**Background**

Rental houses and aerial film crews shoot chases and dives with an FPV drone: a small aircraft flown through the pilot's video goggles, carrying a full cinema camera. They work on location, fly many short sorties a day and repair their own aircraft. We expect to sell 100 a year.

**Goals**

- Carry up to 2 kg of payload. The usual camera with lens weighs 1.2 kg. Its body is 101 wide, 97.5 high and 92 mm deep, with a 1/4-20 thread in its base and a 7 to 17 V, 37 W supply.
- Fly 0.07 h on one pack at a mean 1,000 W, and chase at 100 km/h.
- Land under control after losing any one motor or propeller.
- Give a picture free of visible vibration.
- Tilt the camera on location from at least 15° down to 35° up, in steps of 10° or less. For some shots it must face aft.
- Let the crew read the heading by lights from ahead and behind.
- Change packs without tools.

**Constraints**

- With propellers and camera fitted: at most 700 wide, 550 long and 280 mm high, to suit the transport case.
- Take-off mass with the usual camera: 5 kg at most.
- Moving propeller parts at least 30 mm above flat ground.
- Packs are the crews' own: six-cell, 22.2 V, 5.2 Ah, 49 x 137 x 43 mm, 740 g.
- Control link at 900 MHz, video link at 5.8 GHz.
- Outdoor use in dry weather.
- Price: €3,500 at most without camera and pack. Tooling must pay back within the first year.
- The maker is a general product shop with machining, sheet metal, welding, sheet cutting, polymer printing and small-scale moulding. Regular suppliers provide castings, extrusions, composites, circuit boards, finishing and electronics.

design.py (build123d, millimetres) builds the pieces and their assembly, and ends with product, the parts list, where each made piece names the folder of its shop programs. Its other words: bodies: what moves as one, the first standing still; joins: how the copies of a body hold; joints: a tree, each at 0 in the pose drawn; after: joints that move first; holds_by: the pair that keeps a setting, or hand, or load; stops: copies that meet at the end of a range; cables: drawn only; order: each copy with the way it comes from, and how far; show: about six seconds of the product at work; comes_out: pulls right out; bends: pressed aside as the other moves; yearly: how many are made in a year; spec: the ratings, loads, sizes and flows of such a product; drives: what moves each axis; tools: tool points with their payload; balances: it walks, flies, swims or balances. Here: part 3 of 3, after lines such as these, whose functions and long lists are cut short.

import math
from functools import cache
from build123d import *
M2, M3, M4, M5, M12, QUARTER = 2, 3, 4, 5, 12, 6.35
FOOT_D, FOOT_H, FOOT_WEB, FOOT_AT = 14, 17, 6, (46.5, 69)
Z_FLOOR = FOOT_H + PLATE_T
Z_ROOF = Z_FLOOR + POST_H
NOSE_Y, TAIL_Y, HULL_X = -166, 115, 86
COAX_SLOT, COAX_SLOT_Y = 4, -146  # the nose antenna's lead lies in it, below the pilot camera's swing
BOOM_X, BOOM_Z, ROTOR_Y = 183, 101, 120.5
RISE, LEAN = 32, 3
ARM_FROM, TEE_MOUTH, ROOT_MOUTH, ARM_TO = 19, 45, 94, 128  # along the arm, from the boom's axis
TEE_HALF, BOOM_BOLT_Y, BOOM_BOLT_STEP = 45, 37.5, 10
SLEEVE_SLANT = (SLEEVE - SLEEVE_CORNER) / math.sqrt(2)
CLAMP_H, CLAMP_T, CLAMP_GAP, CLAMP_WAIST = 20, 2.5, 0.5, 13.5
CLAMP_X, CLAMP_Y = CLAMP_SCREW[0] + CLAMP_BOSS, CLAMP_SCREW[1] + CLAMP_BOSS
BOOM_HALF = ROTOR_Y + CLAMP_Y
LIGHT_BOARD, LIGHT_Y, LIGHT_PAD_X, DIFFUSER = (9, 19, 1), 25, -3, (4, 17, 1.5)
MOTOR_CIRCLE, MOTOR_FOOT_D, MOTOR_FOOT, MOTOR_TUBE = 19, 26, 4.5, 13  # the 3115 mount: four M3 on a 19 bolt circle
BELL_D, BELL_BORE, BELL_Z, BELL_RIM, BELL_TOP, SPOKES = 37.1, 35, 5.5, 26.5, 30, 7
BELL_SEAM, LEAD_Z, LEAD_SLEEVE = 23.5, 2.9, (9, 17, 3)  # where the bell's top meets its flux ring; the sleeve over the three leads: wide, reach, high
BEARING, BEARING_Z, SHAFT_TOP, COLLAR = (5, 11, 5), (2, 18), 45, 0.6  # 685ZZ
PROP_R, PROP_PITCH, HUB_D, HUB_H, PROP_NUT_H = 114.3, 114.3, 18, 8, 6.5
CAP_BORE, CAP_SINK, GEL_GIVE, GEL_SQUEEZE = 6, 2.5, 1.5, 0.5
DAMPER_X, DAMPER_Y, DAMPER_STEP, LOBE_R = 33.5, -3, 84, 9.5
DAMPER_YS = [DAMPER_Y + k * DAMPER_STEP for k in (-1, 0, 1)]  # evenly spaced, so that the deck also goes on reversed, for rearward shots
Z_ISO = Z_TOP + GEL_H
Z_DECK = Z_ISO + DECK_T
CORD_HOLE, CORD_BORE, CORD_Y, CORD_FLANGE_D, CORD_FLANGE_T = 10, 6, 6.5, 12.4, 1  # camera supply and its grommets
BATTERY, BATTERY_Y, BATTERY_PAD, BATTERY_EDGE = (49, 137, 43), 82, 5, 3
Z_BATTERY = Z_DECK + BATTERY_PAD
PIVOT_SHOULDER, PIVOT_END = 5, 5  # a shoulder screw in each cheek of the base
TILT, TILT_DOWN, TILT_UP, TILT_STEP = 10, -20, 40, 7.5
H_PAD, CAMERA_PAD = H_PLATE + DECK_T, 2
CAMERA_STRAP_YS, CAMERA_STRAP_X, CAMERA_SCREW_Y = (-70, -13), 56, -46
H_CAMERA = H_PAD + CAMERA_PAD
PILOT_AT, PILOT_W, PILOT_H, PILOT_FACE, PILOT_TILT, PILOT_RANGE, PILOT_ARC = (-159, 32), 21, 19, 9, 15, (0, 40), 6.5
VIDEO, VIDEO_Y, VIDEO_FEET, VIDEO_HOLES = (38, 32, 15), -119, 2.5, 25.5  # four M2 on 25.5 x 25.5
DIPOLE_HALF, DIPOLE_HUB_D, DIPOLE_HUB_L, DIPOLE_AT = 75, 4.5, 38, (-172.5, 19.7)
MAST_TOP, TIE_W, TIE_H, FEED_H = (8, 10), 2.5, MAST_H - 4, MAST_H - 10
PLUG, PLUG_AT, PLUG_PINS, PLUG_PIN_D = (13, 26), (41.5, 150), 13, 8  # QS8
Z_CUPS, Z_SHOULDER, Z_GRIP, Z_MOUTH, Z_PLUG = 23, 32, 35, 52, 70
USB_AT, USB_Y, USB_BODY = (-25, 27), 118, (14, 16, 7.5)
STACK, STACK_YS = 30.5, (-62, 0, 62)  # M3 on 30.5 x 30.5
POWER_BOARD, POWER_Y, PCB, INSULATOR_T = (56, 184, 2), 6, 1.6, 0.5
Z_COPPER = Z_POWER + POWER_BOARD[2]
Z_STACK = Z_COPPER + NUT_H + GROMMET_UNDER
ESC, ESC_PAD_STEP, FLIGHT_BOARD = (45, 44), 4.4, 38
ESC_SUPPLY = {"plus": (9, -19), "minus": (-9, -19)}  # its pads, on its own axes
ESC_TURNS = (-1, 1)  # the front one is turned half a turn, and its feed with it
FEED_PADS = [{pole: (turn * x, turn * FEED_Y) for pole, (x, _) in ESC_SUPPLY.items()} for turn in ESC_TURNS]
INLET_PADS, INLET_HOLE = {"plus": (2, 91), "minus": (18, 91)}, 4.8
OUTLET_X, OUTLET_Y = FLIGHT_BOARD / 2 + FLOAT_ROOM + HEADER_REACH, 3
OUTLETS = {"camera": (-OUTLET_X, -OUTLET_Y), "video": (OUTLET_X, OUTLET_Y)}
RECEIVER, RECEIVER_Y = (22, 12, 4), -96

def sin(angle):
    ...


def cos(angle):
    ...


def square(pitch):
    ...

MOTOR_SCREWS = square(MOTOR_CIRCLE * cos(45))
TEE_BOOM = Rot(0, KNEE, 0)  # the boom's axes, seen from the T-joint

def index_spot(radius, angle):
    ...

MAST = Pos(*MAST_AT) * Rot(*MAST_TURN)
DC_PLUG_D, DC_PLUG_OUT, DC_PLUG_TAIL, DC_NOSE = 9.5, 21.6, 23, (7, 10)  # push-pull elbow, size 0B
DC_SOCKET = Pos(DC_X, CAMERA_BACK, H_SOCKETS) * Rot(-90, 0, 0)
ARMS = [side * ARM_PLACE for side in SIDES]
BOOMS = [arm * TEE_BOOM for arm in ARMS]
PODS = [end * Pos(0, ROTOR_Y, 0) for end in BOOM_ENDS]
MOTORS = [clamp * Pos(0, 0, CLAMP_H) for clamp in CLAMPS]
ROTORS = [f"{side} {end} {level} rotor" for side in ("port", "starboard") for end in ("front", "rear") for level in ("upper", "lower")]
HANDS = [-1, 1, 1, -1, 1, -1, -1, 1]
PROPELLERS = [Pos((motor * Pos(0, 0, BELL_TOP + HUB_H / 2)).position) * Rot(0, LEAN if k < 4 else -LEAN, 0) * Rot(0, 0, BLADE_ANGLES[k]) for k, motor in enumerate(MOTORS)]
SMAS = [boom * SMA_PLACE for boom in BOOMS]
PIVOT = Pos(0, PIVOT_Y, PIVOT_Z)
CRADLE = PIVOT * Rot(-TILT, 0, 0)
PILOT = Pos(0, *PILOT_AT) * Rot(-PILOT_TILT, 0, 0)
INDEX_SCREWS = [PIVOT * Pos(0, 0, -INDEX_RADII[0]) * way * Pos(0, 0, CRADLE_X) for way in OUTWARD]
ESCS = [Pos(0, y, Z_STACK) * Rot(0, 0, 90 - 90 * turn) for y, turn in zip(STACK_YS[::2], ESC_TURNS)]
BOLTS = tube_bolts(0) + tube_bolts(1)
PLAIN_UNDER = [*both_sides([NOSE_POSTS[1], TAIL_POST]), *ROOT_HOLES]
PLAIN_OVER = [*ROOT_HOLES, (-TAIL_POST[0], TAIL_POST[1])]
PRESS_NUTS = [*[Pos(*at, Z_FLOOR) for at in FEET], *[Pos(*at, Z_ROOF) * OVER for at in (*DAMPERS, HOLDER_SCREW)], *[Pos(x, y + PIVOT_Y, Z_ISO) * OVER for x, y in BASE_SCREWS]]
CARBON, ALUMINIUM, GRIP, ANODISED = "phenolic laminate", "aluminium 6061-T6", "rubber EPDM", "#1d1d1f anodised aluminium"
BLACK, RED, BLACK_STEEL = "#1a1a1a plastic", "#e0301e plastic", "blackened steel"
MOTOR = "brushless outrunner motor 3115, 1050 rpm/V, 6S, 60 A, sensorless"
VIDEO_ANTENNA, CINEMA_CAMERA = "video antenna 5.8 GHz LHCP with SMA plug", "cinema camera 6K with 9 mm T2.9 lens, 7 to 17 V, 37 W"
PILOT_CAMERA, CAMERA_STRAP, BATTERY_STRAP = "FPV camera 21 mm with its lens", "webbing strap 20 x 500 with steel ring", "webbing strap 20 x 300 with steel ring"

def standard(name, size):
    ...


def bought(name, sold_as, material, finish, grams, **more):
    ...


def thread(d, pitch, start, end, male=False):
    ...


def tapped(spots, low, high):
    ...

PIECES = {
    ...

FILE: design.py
    **standard("Press nut", "CLINCH M3"),  # in laminate it is the knurled broaching kind, of the same sizes; screws draw its flange against the plate
    **bought("Pivot screw", "shoulder screw 5 x 5, M4", "steel", BLACK_STEEL, 3.1, threads=[thread(M4, 0.7, (0, 0, -PIVOT_SHOULDER), (0, 0, -PIVOT_SHOULDER - PIVOT_END), True)]),
    **bought("Pivot spring", "disc spring 15 x 5.2 x 0.7, free height 1.25", "spring steel", BLACK_STEEL, 0.85, flexible=True),
    **bought("Camera screw", "camera screw 1/4-20 x 3/8", "stainless steel 304", "stainless steel", 4.5, threads=[thread(QUARTER, 1.27, (0, 0, 0), (0, 0, -9.5), True)]),
    **bought("Propeller nut", "flanged nylon-insert lock nut M5", "steel", BLACK_STEEL, 2, threads=[thread(M5, 0.8, (0, 0, 0), (0, 0, PROP_NUT_H))]),
    **bought("Motor base", MOTOR, "aluminium", ANODISED, 8, threads=tapped(MOTOR_SCREWS, 0, MOTOR_FOOT)),
    **bought("Motor stator", MOTOR, "steel", "grey steel", 35), **bought("Motor winding", MOTOR, "copper", "copper", 24), **bought("Motor bearing", MOTOR, "steel", "steel", 2),
    **bought("Motor bell", MOTOR, "steel", "#1d1d1f paint", 20), **bought("Motor magnets", MOTOR, "steel", "nickel", 16),
    **bought("Motor shaft", MOTOR, "steel", "steel", 6, threads=[thread(M5, 0.8, (0, 0, SHAFT_TOP), (0, 0, BELL_TOP + HUB_H - 2), True)]),
    **bought("Propeller CCW", "propeller 9 x 4.5 inch, three blades, CCW", "PA6-GF30", "#202020 plastic", 15),
    **bought("Propeller CW", "propeller 9 x 4.5 inch, three blades, CW", "PA6-GF30", "#202020 plastic", 15),
    **bought("Foot", "rubber foot 14 x 17 for M3", "rubber", "black rubber", 2.5), **bought("Gel bush", "gel isolation bush 15 x 4.5, neck 9", "silicone", "#303030 rubber", 0.8),
    **bought("Cord grommet", "rubber cable grommet, hole 10, bore 6", "rubber", "black rubber", 0.3),
    **bought("Slot grommet", "oval rubber cable grommet, slot 29 x 10, opening 25 x 6", "rubber", "black rubber", 0.7),
    **bought("Stack grommet", "silicone board grommet for M3, hole 4", "silicone", "black rubber", 0.1),
    **bought("Speed controller", "4-in-1 ESC, 60 A a channel, 2 to 6S, with current sensor", "FR4", "#30343a plastic", 26),
    **bought("Flight controller", "flight controller 30.5 mm with gyro, accelerometer and barometer, 5 V 3 A out", "FR4", "#1d3324 plastic", 10),
    **bought("Receiver", "diversity radio receiver 900 MHz, 5 V", "FR4", BLACK, 4), **bought("Control antenna", "T dipole antenna 900 MHz", "PVC", BLACK, 3.5),
    **bought("Video unit", "digital video transmitter 5.8 GHz, 9 V 12 W", "aluminium", "aluminium", 30, threads=[thread(M2, 0.4, (*at, 0), (*at, 6)) for at in square(VIDEO_HOLES)]),
    **bought("Pilot camera", PILOT_CAMERA, "aluminium", "aluminium", 7,
             threads=[thread(M2, 0.4, (s * PILOT_W / 2, *at), (s * (PILOT_W / 2 - 4), *at)) for s in (1, -1) for at in ((0, 0), index_spot(PILOT_ARC, -PILOT_TILT))]
             + [thread(M12, 0.5, (0, -PILOT_FACE, 0), (0, 5 - PILOT_FACE, 0))]),
    **bought("Pilot lens", PILOT_CAMERA, "glass", BLACK, 2, threads=[thread(M12, 0.5, (0, 0, -4), (0, 0, 2), True)]),
    **bought("Antenna jack", "SMA flange jack on its coaxial lead", "brass", "gold", 3.5, threads=[thread(QUARTER, 0.706, (0, 0, 9), (0, 0, 3), True)]),
    **bought("Antenna plug", VIDEO_ANTENNA, "brass", "gold", 2.5, threads=[thread(QUARTER, 0.706, (0, 0, 4), (0, 0, 9))]),
    **bought("Antenna stem", VIDEO_ANTENNA, "PVC", BLACK, 2.5), **bought("Antenna cap", VIDEO_ANTENNA, "PC", "white plastic", 2.5),
    **bought("Cable tie", "cable tie 2.5 x 100", "PA6", BLACK, 0.2),
    **bought("USB port", "USB-C socket of an extension lead", "PVC", "#2c2c2c plastic", 3),
    **bought("Battery socket", "QS8 connector, male, 110 A lasting, 200 A in bursts", "PA6", "#2c2c2c plastic", 17),
    **bought("Battery plug", "QS8 anti-spark connector, female, 110 A lasting, 200 A in bursts", "PA6", "#2c2c2c plastic", 17),
    **bought("Camera plug", "push-pull elbow plug, size 0B, 2 poles, 10 A", "brass", "blackened steel", 12),
    **bought("Battery", "LiPo battery 6S 22.2 V 5.2 Ah 120 C", "PVC", "#77797c plastic", 740),
    **bought("Battery strap", BATTERY_STRAP, "fabric", "#181818 fabric", 7), **bought("Battery strap ring", BATTERY_STRAP, "steel", "chrome", 1),
    **bought("Camera strap", CAMERA_STRAP, "fabric", "#181818 fabric", 11), **bought("Camera strap ring", CAMERA_STRAP, "steel", "chrome", 1),
    **bought("Cinema camera", CINEMA_CAMERA, "aluminium", "#252525 paint", 925, threads=[thread(QUARTER, 1.27, (0, CAMERA_SCREW_Y, H_CAMERA), (0, CAMERA_SCREW_Y, H_CAMERA + 7.5))]),
    **bought("Release button", CINEMA_CAMERA, "aluminium", "#c8242b paint", 1), **bought("Camera antenna", CINEMA_CAMERA, "PVC", BLACK, 3), **bought("Lens mount", CINEMA_CAMERA, "steel", "chrome", 20),
    **bought("Lens", CINEMA_CAMERA, "aluminium", "#1b1b1b paint", 240), **bought("Lens glass", CINEMA_CAMERA, "glass", "#0c1014 glass", 7),
}


# Wiring
PHASE_D, LIGHT_D, COAX_D, THIN_D, FEED_D, MAIN_D = 2.5, 2, 1.8, 1.2, 4, 6.5
NEAR, FAR = 4.2, 6.8  # where wires lie in a corner of the separators, from the tube's axis
Z_PAD, Z_SOCKET = Z_STACK + PCB, Z_STACK + PCB + 1.5
POLE_COLOURS = {"plus": RED, "minus": "black rubber"}


def at(place, x, y, z):
    return (place * Pos(x, y, z)).position


def cable(d, finish, corners, starts_on=(), ends_on=()):
    """Straight runs between the corners, joined by bends of a little over three diameters; starts_on, ends_on: the bodies that carry its first and last points, if not the frame."""
    points = [Vector(c) for c in corners]
    ways = [(b - a).normalized() for a, b in zip(points, points[1:])]
    through, radius = [(points[0], ways[0])], 3.1 * d
    for corner, a, b in zip(points[1:], ways, ways[1:]):
        half = math.radians(a.get_angle(b)) / 2
        if half > 0.005:
            reach, bulge = radius * math.tan(half), radius / math.cos(half) - radius
            through += [(corner - a * reach, a), *[(corner + (b - a).normalized() * bulge, (a + b).normalized())] * (half > 0.5), (corner + b * reach, b)]
    through.append((points[-1], ways[-1]))
    through = [step for step, after in zip(through, through[1:]) if (after[0] - step[0]).dot(step[1]) > 0.3] + through[-1:]
    bodies = [*starts_on, *["frame"] * (len(through) - len(starts_on) - len(ends_on)), *ends_on]
    return {"d": d, "finish": finish, "through": [[body, [round(v, 2) for v in p], [round(v, 3) for v in way]] for body, (p, way) in zip(bodies, through)]}


def down_the_arm(side, y, up, z):
    """The point of a wire at y and up from the arm's axis where it has come down to height z."""
    along = (BOOM_Z + up * cos(RISE) - z) / sin(RISE)
    return at(ARMS[side], -along, y, up)


def phase_wire(rotor, phase):
    """Out of the motor, round the pod's end, along boom and arm to its pad: upper motors to the front controller, lower ones to the rear."""
    side, rear, lower = rotor // 4, rotor // 2 % 2, rotor % 2
    level, sx = 1 - 2 * lower, 1 - 2 * side
    sy = sx * (2 * rear - 1)  # this boom end, on the side's own axes
    across, high = [(FAR, NEAR), (NEAR, NEAR), (NEAR, FAR)][phase]
    x, z = -level * across, level * high
    out, exit_z, turn_y = -level * (1 - phase) * (PHASE_D + 0.1), level * (CLAMP_H + LEAD_Z), sy * (ROTOR_Y + CLAMP_Y + 4.1)
    entry_z = exit_z - level * 6.25 * PHASE_D
    arm_y, up = sy * (FAR if phase == 0 else NEAR), level * (FAR if phase == 2 else NEAR)
    tee_x, _, tee_z = at(TEE_BOOM, x, 0, z)
    hull_z = Z_PAD + PHASE_D / 2 + (0 if not lower else -5) + (PHASE_D + 0.1) * level * (phase == 2)
    lane = 3 * (1 - rear if not lower else rear) + phase  # the far motor's wires take the inner lanes
    lane_x, toward = sx * (45.2 - (5 - lane) * (PHASE_D + 0.1)), -level
    pad_y, pad_z = toward * (STACK_YS[2] + (lane - 2.5) * ESC_PAD_STEP), Z_PAD + PHASE_D / 2
    return cable(PHASE_D, "black rubber", [
        at(BOOMS[side], out, sy * (ROTOR_Y + LEAD_SLEEVE[1]), exit_z), at(BOOMS[side], out, turn_y, exit_z), at(BOOMS[side], out, turn_y, entry_z), at(BOOMS[side], out, sy * ROTOR_Y, entry_z),
        at(BOOMS[side], x, sy * (ROTOR_Y - 20), z), at(ARMS[side], tee_x, arm_y, tee_z), at(ARMS[side], -ARM_FROM, arm_y, up), down_the_arm(side, arm_y, up, hull_z),
        (lane_x, sx * arm_y, hull_z), (lane_x, toward * 26, hull_z), (lane_x, pad_y, pad_z), (sx * (ESC[0] / 2 - 3), pad_y, pad_z)])


def light_lead(pod):
    """Three cores: 5 V, ground and data, from the flight controller."""
    side, sx = pod // 2, 1 - 2 * (pod // 2)
    sy, corner, hull_z = sx * (2 * (pod % 2) - 1), FAR + 0.2, Z_PAD + 5.9
    tee_x, _, tee_z = at(TEE_BOOM, NEAR + 1, 0, NEAR + 1)
    return cable(LIGHT_D, "black rubber", [
        at(PODS[pod], LIGHT_PAD_X, LIGHT_Y, 4.5), at(BOOMS[side], 3, sy * ROTOR_Y, 4.5), at(BOOMS[side], NEAR + 1, sy * 60, NEAR + 1), at(ARMS[side], tee_x, sy * corner, tee_z),
        at(ARMS[side], -ARM_FROM, sy * corner, corner), down_the_arm(side, sy * corner, corner, hull_z), (sx * 46, sx * sy * corner, hull_z),
        (sx * 38, sx * sy * 8.5, hull_z), (sx * 27, sx * sy * 8.5, hull_z), (sx * 19, sx * sy * 8, Z_SOCKET), (sx * 14.2, sx * sy * 7.4, Z_SOCKET)])


def video_coax(side):
    sx, low, z = 1 - 2 * side, Z_FLOOR + 5, Z_FLOOR + 9.5
    y, socket_y = -sx * (FAR + 2.4), VIDEO_Y + VIDEO[1] / 2 + 2
    return cable(COAX_D, "#c9c9c4 plastic", [
        at(SMAS[side], 0, 0, -5), at(SMAS[side], 0, 0, -SLEEVE_SLANT + 4), at(ARMS[side], -ARM_FROM + 6, y, -NEAR), down_the_arm(side, y, -NEAR, low), (sx * 46, sx * y, low),
        (sx * 46, -30, low), (sx * 55, -66, z), (sx * 42, socket_y + 12, z), (sx * 22, socket_y + 3, z), (sx * 12, socket_y, z)])


def feed_lead(k, pole):
    """From a pad of the power board to the speed controller's pad of the same pole."""
    (x, y), end, lift = FEED_PADS[k][pole], at(ESCS[k], *ESC_SUPPLY[pole], PCB + 0.1 + FEED_D / 2), Z_COPPER + FEED_D / 2
    way = Vector(0, ESC_TURNS[k], 0)
    return cable(FEED_D, POLE_COLOURS[pole], [Vector(x, y, lift) - way * 3, Vector(x, y, lift) + way * 1.5, end - way * 5, end])


def plug_pin(pole):
    """Where a pole of the QS8 lies: plus is the one further aft."""
    return PLUG_AT[0], PLUG_AT[1] + PLUG_PINS / 2 * (1 if pole == "plus" else -1)


def main_lead(pole):
    """Soldered aslant into the socket's cup, it dips and enters the tail on the port side."""
    z = Z_COPPER + MAIN_D / 2
    loop = [(36, 143, 5), (12, 117, z)] if pole == "plus" else [(36, 131, 12), (25, 112, z)]
    return cable(MAIN_D, POLE_COLOURS[pole], [(*plug_pin(pole), Z_CUPS), *loop, (*INLET_PADS[pole], z)])


def pack_lead(pole):
    """From the pack, aft under both straps, and down to its plug."""
    x, z = MAIN_D * (0.55 if pole == "plus" else -0.55), Z_BATTERY + BATTERY[2] + MAIN_D / 2 + 0.3
    loop = [(x, 138, z), (-8, 173, 119), (17, 192, 97), (45, 163, 88)] if pole == "plus" else [(x, 155, z), (6, 194, 88), (45, 150, 88)]
    return cable(MAIN_D, POLE_COLOURS[pole], [(x, BATTERY_Y - BATTERY[1] / 2 + 20, z), *loop, (*plug_pin(pole), Z_PLUG)], starts_on=["deck"] * 3)


def camera_lead():
    """Through both grommets, out to starboard ahead of the battery, and in a loop, which gives the slack for the tilt, to the tail of its plug."""
    x, y = OUTLETS["camera"]
    tail = lambda out: at(CRADLE * DC_SOCKET, -DC_PLUG_TAIL - out, 0, DC_PLUG_OUT - DC_PLUG_D / 2)
    return cable(LIGHT_D, "black rubber", [
        (x, y, Z_COPPER + 1), (x, y, Z_ROOF - 5), (0, CORD_Y, Z_ROOF - 5), (0, CORD_Y, Z_DECK + 13), (-48, CORD_Y + 5, Z_DECK + 17), (-72, CORD_Y + 10, Z_DECK + 34),
        tail(13), tail(0)], ends_on=["camera mount"] * 4)


Z_LOW, VIDEO_FRONT, VIDEO_BACK = Z_FLOOR + THIN_D / 2 + 0.1, VIDEO_Y - VIDEO[1] / 2, VIDEO_Y + VIDEO[1] / 2 + 4
SIGNAL_LEADS = [
    *[cable(LIGHT_D, "grey rubber", [(0, end * (FLIGHT_BOARD / 2 - 0.3), Z_SOCKET), (0, end * (STACK_YS[2] - ESC[1] / 2 + 0.8), Z_SOCKET)]) for end in (1, -1)],
    *[cable(THIN_D, finish, [(x - 8.3, -18.7, Z_SOCKET), (x - 8.3, -23, Z_SOCKET), (x - 5, -30, Z_ROOF - 2), (x - 5, RECEIVER_Y + 4, Z_ROOF - 2), (x - 5, RECEIVER_Y + 4, Z_FLOOR + RECEIVER[2])])
      for x, finish in ((-1.3, RED), (0, "black rubber"), (1.3, "grey rubber"))],  # the receiver's 5 V, ground and data
    cable(THIN_D, "grey rubber", [(8.3, -18.7, Z_SOCKET), (8.3, -23, Z_SOCKET), (5, -30, Z_ROOF - 2), (5, VIDEO_BACK + 17, Z_ROOF - 2), (3, VIDEO_BACK + 6, Z_FLOOR + 9.5), (3, VIDEO_BACK, Z_FLOOR + 9.5)]),
    cable(LIGHT_D, RED, [(*OUTLETS["video"], Z_COPPER + 4), (*OUTLETS["video"], Z_ROOF - 2), (OUTLET_X, -78, Z_ROOF - 2), (7, VIDEO_BACK + 6, Z_FLOOR + 9.5), (7, VIDEO_BACK, Z_FLOOR + 9.5)]),
    cable(LIGHT_D, "black rubber", [(-8.3, 18.7, Z_SOCKET), (-8.3, 22, Z_SOCKET), (-5, 32, Z_ROOF - 2), (-5, 52, Z_ROOF - 2), (USB_AT[0], 68, Z_ROOF - 2),
                                    (USB_AT[0], 82, Z_ROOF - 2), (USB_AT[0], 93, USB_AT[1]), (USB_AT[0], USB_Y - USB_BODY[1], USB_AT[1])]),
    cable(THIN_D, "black rubber", [(7, VIDEO_FRONT, PILOT_AT[1] - 3), (7, VIDEO_FRONT - 4, PILOT_AT[1] - 3), at(PILOT, -6, 11.5, 0), at(PILOT, -6, 7, 0)], ends_on=["pilot camera"] * 2),  # its S gives the slack
    cable(THIN_D, "black rubber", [(0, DIPOLE_AT[0] + DIPOLE_HUB_D / 2, DIPOLE_AT[1]), (0, NOSE_Y - 2, DIPOLE_AT[1]), (0, NOSE_Y + 2, FOOT_H + 1), (0, COAX_SLOT_Y - 7, FOOT_H + 1),
                                   (0, COAX_SLOT_Y - 1.5, Z_LOW), (0, RECEIVER_Y - RECEIVER[1] / 2, Z_LOW)]),
    cable(THIN_D, "black rubber", [at(MAST, 0, -DIPOLE_HUB_D / 2, FEED_H), at(MAST, 0, -6.1, FEED_H), at(MAST, 0, -5.5, -8), (48.5, 100, Z_ROOF - 9), (38, 92, Z_LOW), (32, 80, Z_LOW),
                                   (32, RECEIVER_Y, Z_LOW), (RECEIVER[0] / 2, RECEIVER_Y, Z_LOW)]),
]

# Order of assembly. The harness is finished on the bench: the power board's six heavy leads are soldered on a preheater and trimmed to 1, and the bare battery socket
# is soldered to its two. The socket then hangs behind the tail until the holder is slid onto it from the side, capped, and screwed down. The other leads are fed through
# the empty tubes, ahead of separators and bolts, and soldered before the top plate goes on; the steps name only the pieces
UP, DOWN, AFT, FORE, PORT, STARBOARD = (0, 0, 1), (0, 0, -1), (0, 1, 0), (0, -1, 0), (1, 0, 0), (-1, 0, 0)


def copies(piece, numbers):
    return [f"{piece}-{k + 1}" for k in numbers]


def put(names, way=None, travel=0, place=Location()):
    """A step; way is given on the axes of place."""
    step = {"put": [names] if isinstance(names, str) else names}
    return step | {"from": [round(v, 5) for v in at(place, *way) - place.position], "travel": travel} if way else step


def group(name, steps, *way):
    return [{"group": name, "steps": steps}, put("@" + name, *way)]


def motor_copies(k, turning):
    return [f"Motor {part}-{k + 1}" for part in ("bell", "magnets", "shaft")] if turning else [*[f"Motor {part}-{k + 1}" for part in ("base", "stator", "winding")], *copies("Motor bearing", (2 * k, 2 * k + 1))]


def propeller_copy(k):
    return f"Propeller {'CCW' if HANDS[k] > 0 else 'CW'}-{HANDS[:k + 1].count(HANDS[k])}"


def bolt_steps(numbers):
    return [step for k in numbers for step in (put(f"Tube bolt-{k + 1}", UP, 36, BOLTS[k]), put(f"Tube nut-{k + 1}", DOWN, 6, BOLTS[k]))]


def clamp_steps(pod, screws):
    numbers = [4 * pod + k for k in screws]
    return [put(copies("Clamp screw", numbers), UP, 46, PODS[pod]), put(copies("Clamp nut", numbers), DOWN, 6, PODS[pod])]


def pod_steps(pod):
    """Both motors on their clamp halves, held by the inner screws."""
    steps = []
    for k in (2 * pod, 2 * pod + 1):
        steps += group(ROTORS[k].replace("rotor", "motor"), [put(f"Motor clamp-{k + 1}"), put(motor_copies(k, False) + motor_copies(k, True), UP, 10, MOTORS[k]),
                                                             put(copies("Motor screw", range(4 * k, 4 * k + 4)), DOWN, 25, MOTORS[k])], UP, 20, MOTORS[k])
    return steps + clamp_steps(pod, (2, 3))


def boom_end_steps(pod):
    """The separator goes in between the leads, and the light cover closes over its lips."""
    n, place = pod + 1, PODS[pod]
    return [put(f"Wire separator-{n}", AFT, 122, place),
            *group(f"light {n}", [put(f"Light cover-{n}"), put(f"Light board-{n}", FORE, 14, place), put(f"Light diffuser-{n}", AFT, 5, place)], AFT, 12, place), *clamp_steps(pod, (0, 1))]


def wing_steps(side):
    n, arm, pods = side + 1, ARMS[side], (2 * side, 2 * side + 1)
    return group(("port", "starboard")[side] + " wing", [
        put(f"T-joint-{n}"), put(f"Boom tube-{n}", AFT, BOOM_HALF + TEE_HALF + 2, BOOMS[side]),
        put(f"Antenna jack-{n}", UP, 8, SMAS[side]), put(copies("Jack screw", pods), UP, 6, SMAS[side]),
        *[step for steps in (pod_steps, boom_end_steps) for pod in pods for step in steps(pod)], *bolt_steps(range(8 * side, 8 * side + 4)),
        put(f"Arm tube-{n}", STARBOARD, 28, arm), put(f"Arm separator-{n}", STARBOARD, 112, arm),
        *bolt_steps((8 * side + 4, 8 * side + 5)), put(f"Arm root-{n}", STARBOARD, 36, arm), *bolt_steps((8 * side + 6, 8 * side + 7))], UP, 30)


CAMERA_PARTS = ["Cinema camera-1", "Release button-1", "Release button-2", "Camera antenna-1", "Lens mount-1", "Lens-1", "Lens glass-1"]
UNDER, TWELVE, SIX = len(PLAIN_UNDER), range(12), range(6)
ORDER = [
    put("Bottom plate-1"), put(copies("Press nut", range(4)), UP, 5), put(copies("Foot", range(4)), DOWN, 5), put(copies("Foot screw", range(4)), DOWN, 24),
    put(copies("Post", SIX), UP, 5), put(copies("Frame screw", range(4)), DOWN, 10),
    put("Nose holder-1", DOWN, 10), put(copies("Holder screw", (0, 1)), DOWN, 12),
    *[step for k in TWELVE for step in (put(f"Stack screw-{k + 1}", DOWN, 22), put(f"Board nut-{k + 1}", UP, 20))],
    put("Board insulator-1", UP, 20), put("Power board-1", UP, 20), put(copies("Board nut", range(12, 24)), UP, 16),
    *[step for k, board in enumerate(("Speed controller-1", "Flight controller-1", "Speed controller-2"))
      for step in group(f"stack {k + 1}", [put(board), put(copies("Stack grommet", range(4 * k, 4 * k + 4)), DOWN, 6)], UP, 13)], put(copies("Stack nut", TWELVE), UP, 10),
    put("Receiver-1", UP, 22), put("Video unit-1", UP, 22), put(copies("Video screw", range(4)), DOWN, 8),
    *wing_steps(0), *wing_steps(1), put(copies("Frame screw", range(4, UNDER)), DOWN, 10),
    *group("nose", [put(["Pilot camera-1", "Pilot lens-1"]), put("Camera cheek-1", PORT, 5), put("Camera cheek-2", STARBOARD, 5),
                    put(copies("Pilot screw", (0, 1)), PORT, 8), put(copies("Pilot screw", (2, 3)), STARBOARD, 8)], UP, 25),
    *group("port", [put("Port holder-1"), put("USB port-1", AFT, 18)], UP, 22),
    *group("roof", [put("Top plate-1"), put(copies("Press nut", range(4, 11)), DOWN, 5), put("Slot grommet-1", UP, 6), put("Cheek pad-1", DOWN, 5)], UP, 40),
    put(copies("Frame screw", range(UNDER, UNDER + len(PLAIN_OVER))), UP, 10), put(copies("Nose screw", range(4)), UP, 10),
    *group("tail", [put("Tail holder-1"), put(copies("Socket insert", (0, 1)), PORT, 8), put("Battery socket-1", PORT, 16),
                    put("Socket cap-1", PORT, 5), put(copies("Socket screw", (0, 1)), PORT, 10)], UP, 10), put(copies("Holder screw", (2, 3)), UP, 14),
    put("Control antenna-1", FORE, 10), put("Control antenna-2", UP, 90, MAST), put("Cable tie-1") | {"in_place": "tied"},
    *group("deck", [put("Isolation plate-1"), put(copies("Press nut", range(11, 15)), DOWN, 5), put("Cord grommet-1", UP, 6),
                    put("Battery pad-1", UP, 5), put("Tilt base-1", UP, 5), put(copies("Base screw", range(4)), UP, 12),
                    put(copies("Gel bush", SIX), DOWN, 5), put(copies("Gel bush", range(6, 12)), UP, 5), put(copies("Damper sleeve", SIX), DOWN, 14)], UP, 10),
    put(copies("Damper cap", SIX), UP, 5), put(copies("Damper screw", SIX), UP, 30),
    *group("camera mount", [put("Tilt cradle-1"), put("Camera plate-1", UP, 5, CRADLE), put(copies("Cradle screw", range(4)), UP, 10, CRADLE), put("Camera pad-1", UP, 5, CRADLE),
                            put(CAMERA_PARTS, UP, 10, CRADLE), put("Camera screw-1", DOWN, 12, CRADLE),
                            *[put([f"Camera strap-{n}", f"Camera strap ring-{n}"]) | {"in_place": "tied"} for n in (1, 2)]], UP, 40),
    *group("pivot", [put("Pivot screw-1"), put("Pivot spring-1", STARBOARD, 12)], PORT, 12), put("Pivot screw-2", STARBOARD, 12), put("Index screw-1", PORT, 10), put("Index screw-2", STARBOARD, 10),
    put("Battery-1", UP, 20), *[put([f"Battery strap-{n}", f"Battery strap ring-{n}"]) | {"in_place": "tied"} for n in (1, 2)],
    *[put([f"Antenna {part}-{side + 1}" for part in ("plug", "stem", "cap")], UP, 8, SMAS[side]) for side in (0, 1)],
    *[step for k, motor in enumerate(MOTORS) for step in (put(propeller_copy(k), UP, 17, motor), put(f"Propeller nut-{k + 1}", UP, 9, motor))],
    put("Camera plug-1", AFT, 12, CRADLE), put("Battery plug-1", UP, 14),
]

JOINS = [
    # Torques count from each lock nut's own running torque, read before it seats. The pods' screws take 0.25 N m more (420 N each); a gap stays between the halves,
    # and their keys stand in the boom. The tube bolts take 0.7 N m more (1200 N), with which the upright ones draw the slit sockets onto the tubes.
    # The plain nuts clamp stack screws and power board hard; the lock nuts above them are run down only until the grommets' flanges give.
    *[[f"Press nut-{k + 1}", "Bottom plate-1" if k < 4 else "Top plate-1" if k < 11 else "Isolation plate-1", "press"] for k in range(len(PRESS_NUTS))],
    *[[f"{piece}-{n}", f"Light cover-{n}", "glue"] for piece in ("Light board", "Light diffuser") for n in range(1, 5)],
    ["Receiver-1", "Bottom plate-1", "glue"], ["Board insulator-1", "Bottom plate-1", "glue"], ["Battery pad-1", "Isolation plate-1", "glue"], ["Camera pad-1", "Camera plate-1", "glue"],
    ["Cheek pad-1", "Top plate-1", "glue"],  # these five by double-sided tape
    ["USB port-1", "Port holder-1", "glue"], *[[f"Socket insert-{n}", "Tail holder-1", "press"] for n in (1, 2)],  # the inserts are pressed in hot
    ["Battery plug-1", "Battery socket-1", "press"], ["Camera plug-1", "Cinema camera-1", "press"],  # held by sprung contacts or latches, and pulled by hand
    ["Control antenna-1", "Nose holder-1", "snap"], ["Cable tie-1", "Control antenna-2", "tie"], ["Cable tie-1", "Tail holder-1", "tie"],
    # The straps pass through the slots of their plates, and close by hook and loop
    *[[f"Battery strap-{n}", "Battery-1", "tie"] for n in (1, 2)],
    *[[f"Camera strap-{n}", held, "tie"] for n in (1, 2) for held in ("Cinema camera-1", "Camera plate-1")],
]

LOCKS, LOCK_OUT = ["port index screw", "starboard index screw"], 17 * 360
ROTOR_SPEED, ROTOR_RATED, ROTOR_PEAK = 6 * 23300, 0.36, 0.55  # degrees a second unloaded at 22.2 V; N m at 40 A and at 60 A


def rotor_axis(k):
    return list(at(PROPELLERS[k], *UP) - PROPELLERS[k].position)


def spin(turns):
    return {name: hand * 360 * turns for name, hand in zip(ROTORS, HANDS)}


product = {
    "name": "Coaxial X8 FPV cinema camera drone",
    "yearly": 100,
    "pieces": PIECES,
    "bodies": {
        "frame": ["Bottom plate-1"],
        **{name: [*motor_copies(k, True), propeller_copy(k), f"Propeller nut-{k + 1}"] for k, name in enumerate(ROTORS)},
        "deck": ["Isolation plate-1", "Cord grommet-1", "Tilt base-1", "Battery pad-1", "Battery-1", *copies("Press nut", range(11, 15)), *copies("Base screw", range(4)),
                 *copies("Pivot screw", (0, 1)), "Pivot spring-1", *copies("Battery strap", (0, 1)), *copies("Battery strap ring", (0, 1))],
        "camera mount": ["Tilt cradle-1", "Camera plate-1", "Camera pad-1", "Camera screw-1", "Camera plug-1", *CAMERA_PARTS, *copies("Cradle screw", range(4)), *copies("Camera strap", (0, 1)), *copies("Camera strap ring", (0, 1))],
        **{name: [f"Index screw-{k + 1}"] for k, name in enumerate(LOCKS)},
        "pilot camera": ["Pilot camera-1", "Pilot lens-1", *copies("Pilot screw", range(4))],
    },
    "joins": JOINS,
    "joints": [
        *[{"name": name, "type": "hinge", "on": "frame", "moves": name, "at": list(MOTORS[k].position), "axis": rotor_axis(k)} for k, name in enumerate(ROTORS)],
        {"name": "isolation", "type": "slide", "on": "frame", "moves": "deck", "at": [DAMPER_X, DAMPER_YS[1], Z_ISO], "axis": UP, "range": [-GEL_GIVE, GEL_GIVE], "holds_by": ["Gel bush-1", "Isolation plate-1"]},
        # With the index screws out, the pivot's spring holds 1.5 N m by friction, against the camera's 0.9.
        # After tilting, the index screws go into whichever of the cradle's two holes lines up with one of the base
        *[{"name": name, "type": "screw", "on": "deck", "moves": name, "at": list(INDEX_SCREWS[k].position), "axis": (PORT, STARBOARD)[k], "pitch": 0.5, "range": [0, LOCK_OUT], "comes_out": True}
          for k, name in enumerate(LOCKS)],
        {"name": "camera tilt", "type": "hinge", "on": "deck", "moves": "camera mount", "at": list(PIVOT.position), "axis": STARBOARD, "range": [TILT_DOWN - TILT, TILT_UP - TILT],
         "after": {name: LOCK_OUT for name in LOCKS}, "holds_by": ["Index screw-1", "Tilt cradle-1"]},
        # Its four screws are slackened to set it, and clamp the cheeks again; they are not joints of their own
        {"name": "pilot tilt", "type": "hinge", "on": "frame", "moves": "pilot camera", "at": list(PILOT.position), "axis": STARBOARD, "range": [end - PILOT_TILT for end in PILOT_RANGE],
         "holds_by": ["Pilot screw-2", "Camera cheek-1"]},
    ],
    "stops": [
        *[{"joint": "camera tilt", "at": end - TILT, "between": ["Tilt cradle-1", "Tilt base-1"]} for end in (TILT_DOWN, TILT_UP)],
        *[{"joint": "pilot tilt", "at": end - PILOT_TILT, "between": ["Pilot screw-2", "Camera cheek-1"]} for end in PILOT_RANGE],
    ],
    "bends": [[name, "Isolation plate-1"] for name in copies("Gel bush", TWELVE)],
    "drives": [{"joint": name, "by": [f"Motor stator-{k + 1}", f"Motor magnets-{k + 1}"], "rated": ROTOR_RATED, "peak": ROTOR_PEAK, "speed": ROTOR_SPEED} for k, name in enumerate(ROTORS)],
    "tools": [{"on": "Camera plate-1", "at": list(at(CRADLE, 0, CAMERA_SCREW_Y, H_PAD)), "payload_kg": 2}],
    "balances": True,
    # Rails:
    #   22.2 V: 6S pack, QS8 and 8 AWG to the power board; a pair of 12 AWG, 20 long, to each speed controller, plus to its own plus pad. Hover takes 45 A.
    #     From the controllers' current sensors, the flight controller holds the sum to 200 A, and after 10 s to the plug's lasting 110 A (1.8 times the weight in thrust).
    #     As is usual on FPV aircraft, nothing may cut this rail in the air: no fuse or protection board. The pilot is warned of low voltage; the pack is charged off the aircraft.
    #     Its balance lead is not drawn, nor the QS8 extension lead of 200 that the pack takes when the deck is reversed
    #   Phases: the front controller drives the four upper motors, the rear one the four lower, on thin-wall 16 AWG. No encoders or brakes.
    #     The drives' ratings are each motor's own: within that sum, those that steer take up to 60 A while the others ease off.
    #   14.4 V 2.6 A for the cinema camera, 9 V 1.4 A for the video unit, which feeds the pilot camera: two converters on the power board, each behind a 3 A fuse.
    #   5 V 3 A: flight controller, fed through both controllers' signal leads; receiver and the four light boards.
    #   Stop: disarm or lost link, through receiver and flight controller; pulling the battery plug isolates.
    "cables": [
        *[phase_wire(rotor, phase) for rotor in range(8) for phase in range(3)], *[light_lead(pod) for pod in range(4)], video_coax(0), video_coax(1),
        *[feed_lead(k, pole) for k in (0, 1) for pole in POLE_COLOURS], *[lead(pole) for lead in (main_lead, pack_lead) for pole in POLE_COLOURS], camera_lead(), *SIGNAL_LEADS,
    ],
    "order": ORDER,
    "show": [
        {"move": {name: LOCK_OUT for name in LOCKS}, "seconds": 0.4},
        {"move": {"camera tilt": TILT_DOWN - TILT, "pilot tilt": -PILOT_TILT}, "seconds": 0.7},
        {"move": {"camera tilt": TILT_UP - TILT, "pilot tilt": PILOT_RANGE[1] - PILOT_TILT}, "seconds": 1},
        {"move": {"camera tilt": 0, "pilot tilt": 0}, "seconds": 0.6},
        {"move": {name: 0 for name in LOCKS}, "seconds": 0.4},
        {"light": True, "move": spin(1), "seconds": 1},
        {"move": spin(4) | {"isolation": -GEL_GIVE / 2}, "seconds": 1.2, "steady": True},
        {"move": spin(7) | {"isolation": 0}, "seconds": 1.2, "steady": True},
    ],
    "spec": {"grams": 4500, "volts": 22.2, "watts": 1000, "run_hours": 0.07, "use": "outdoor"},
}
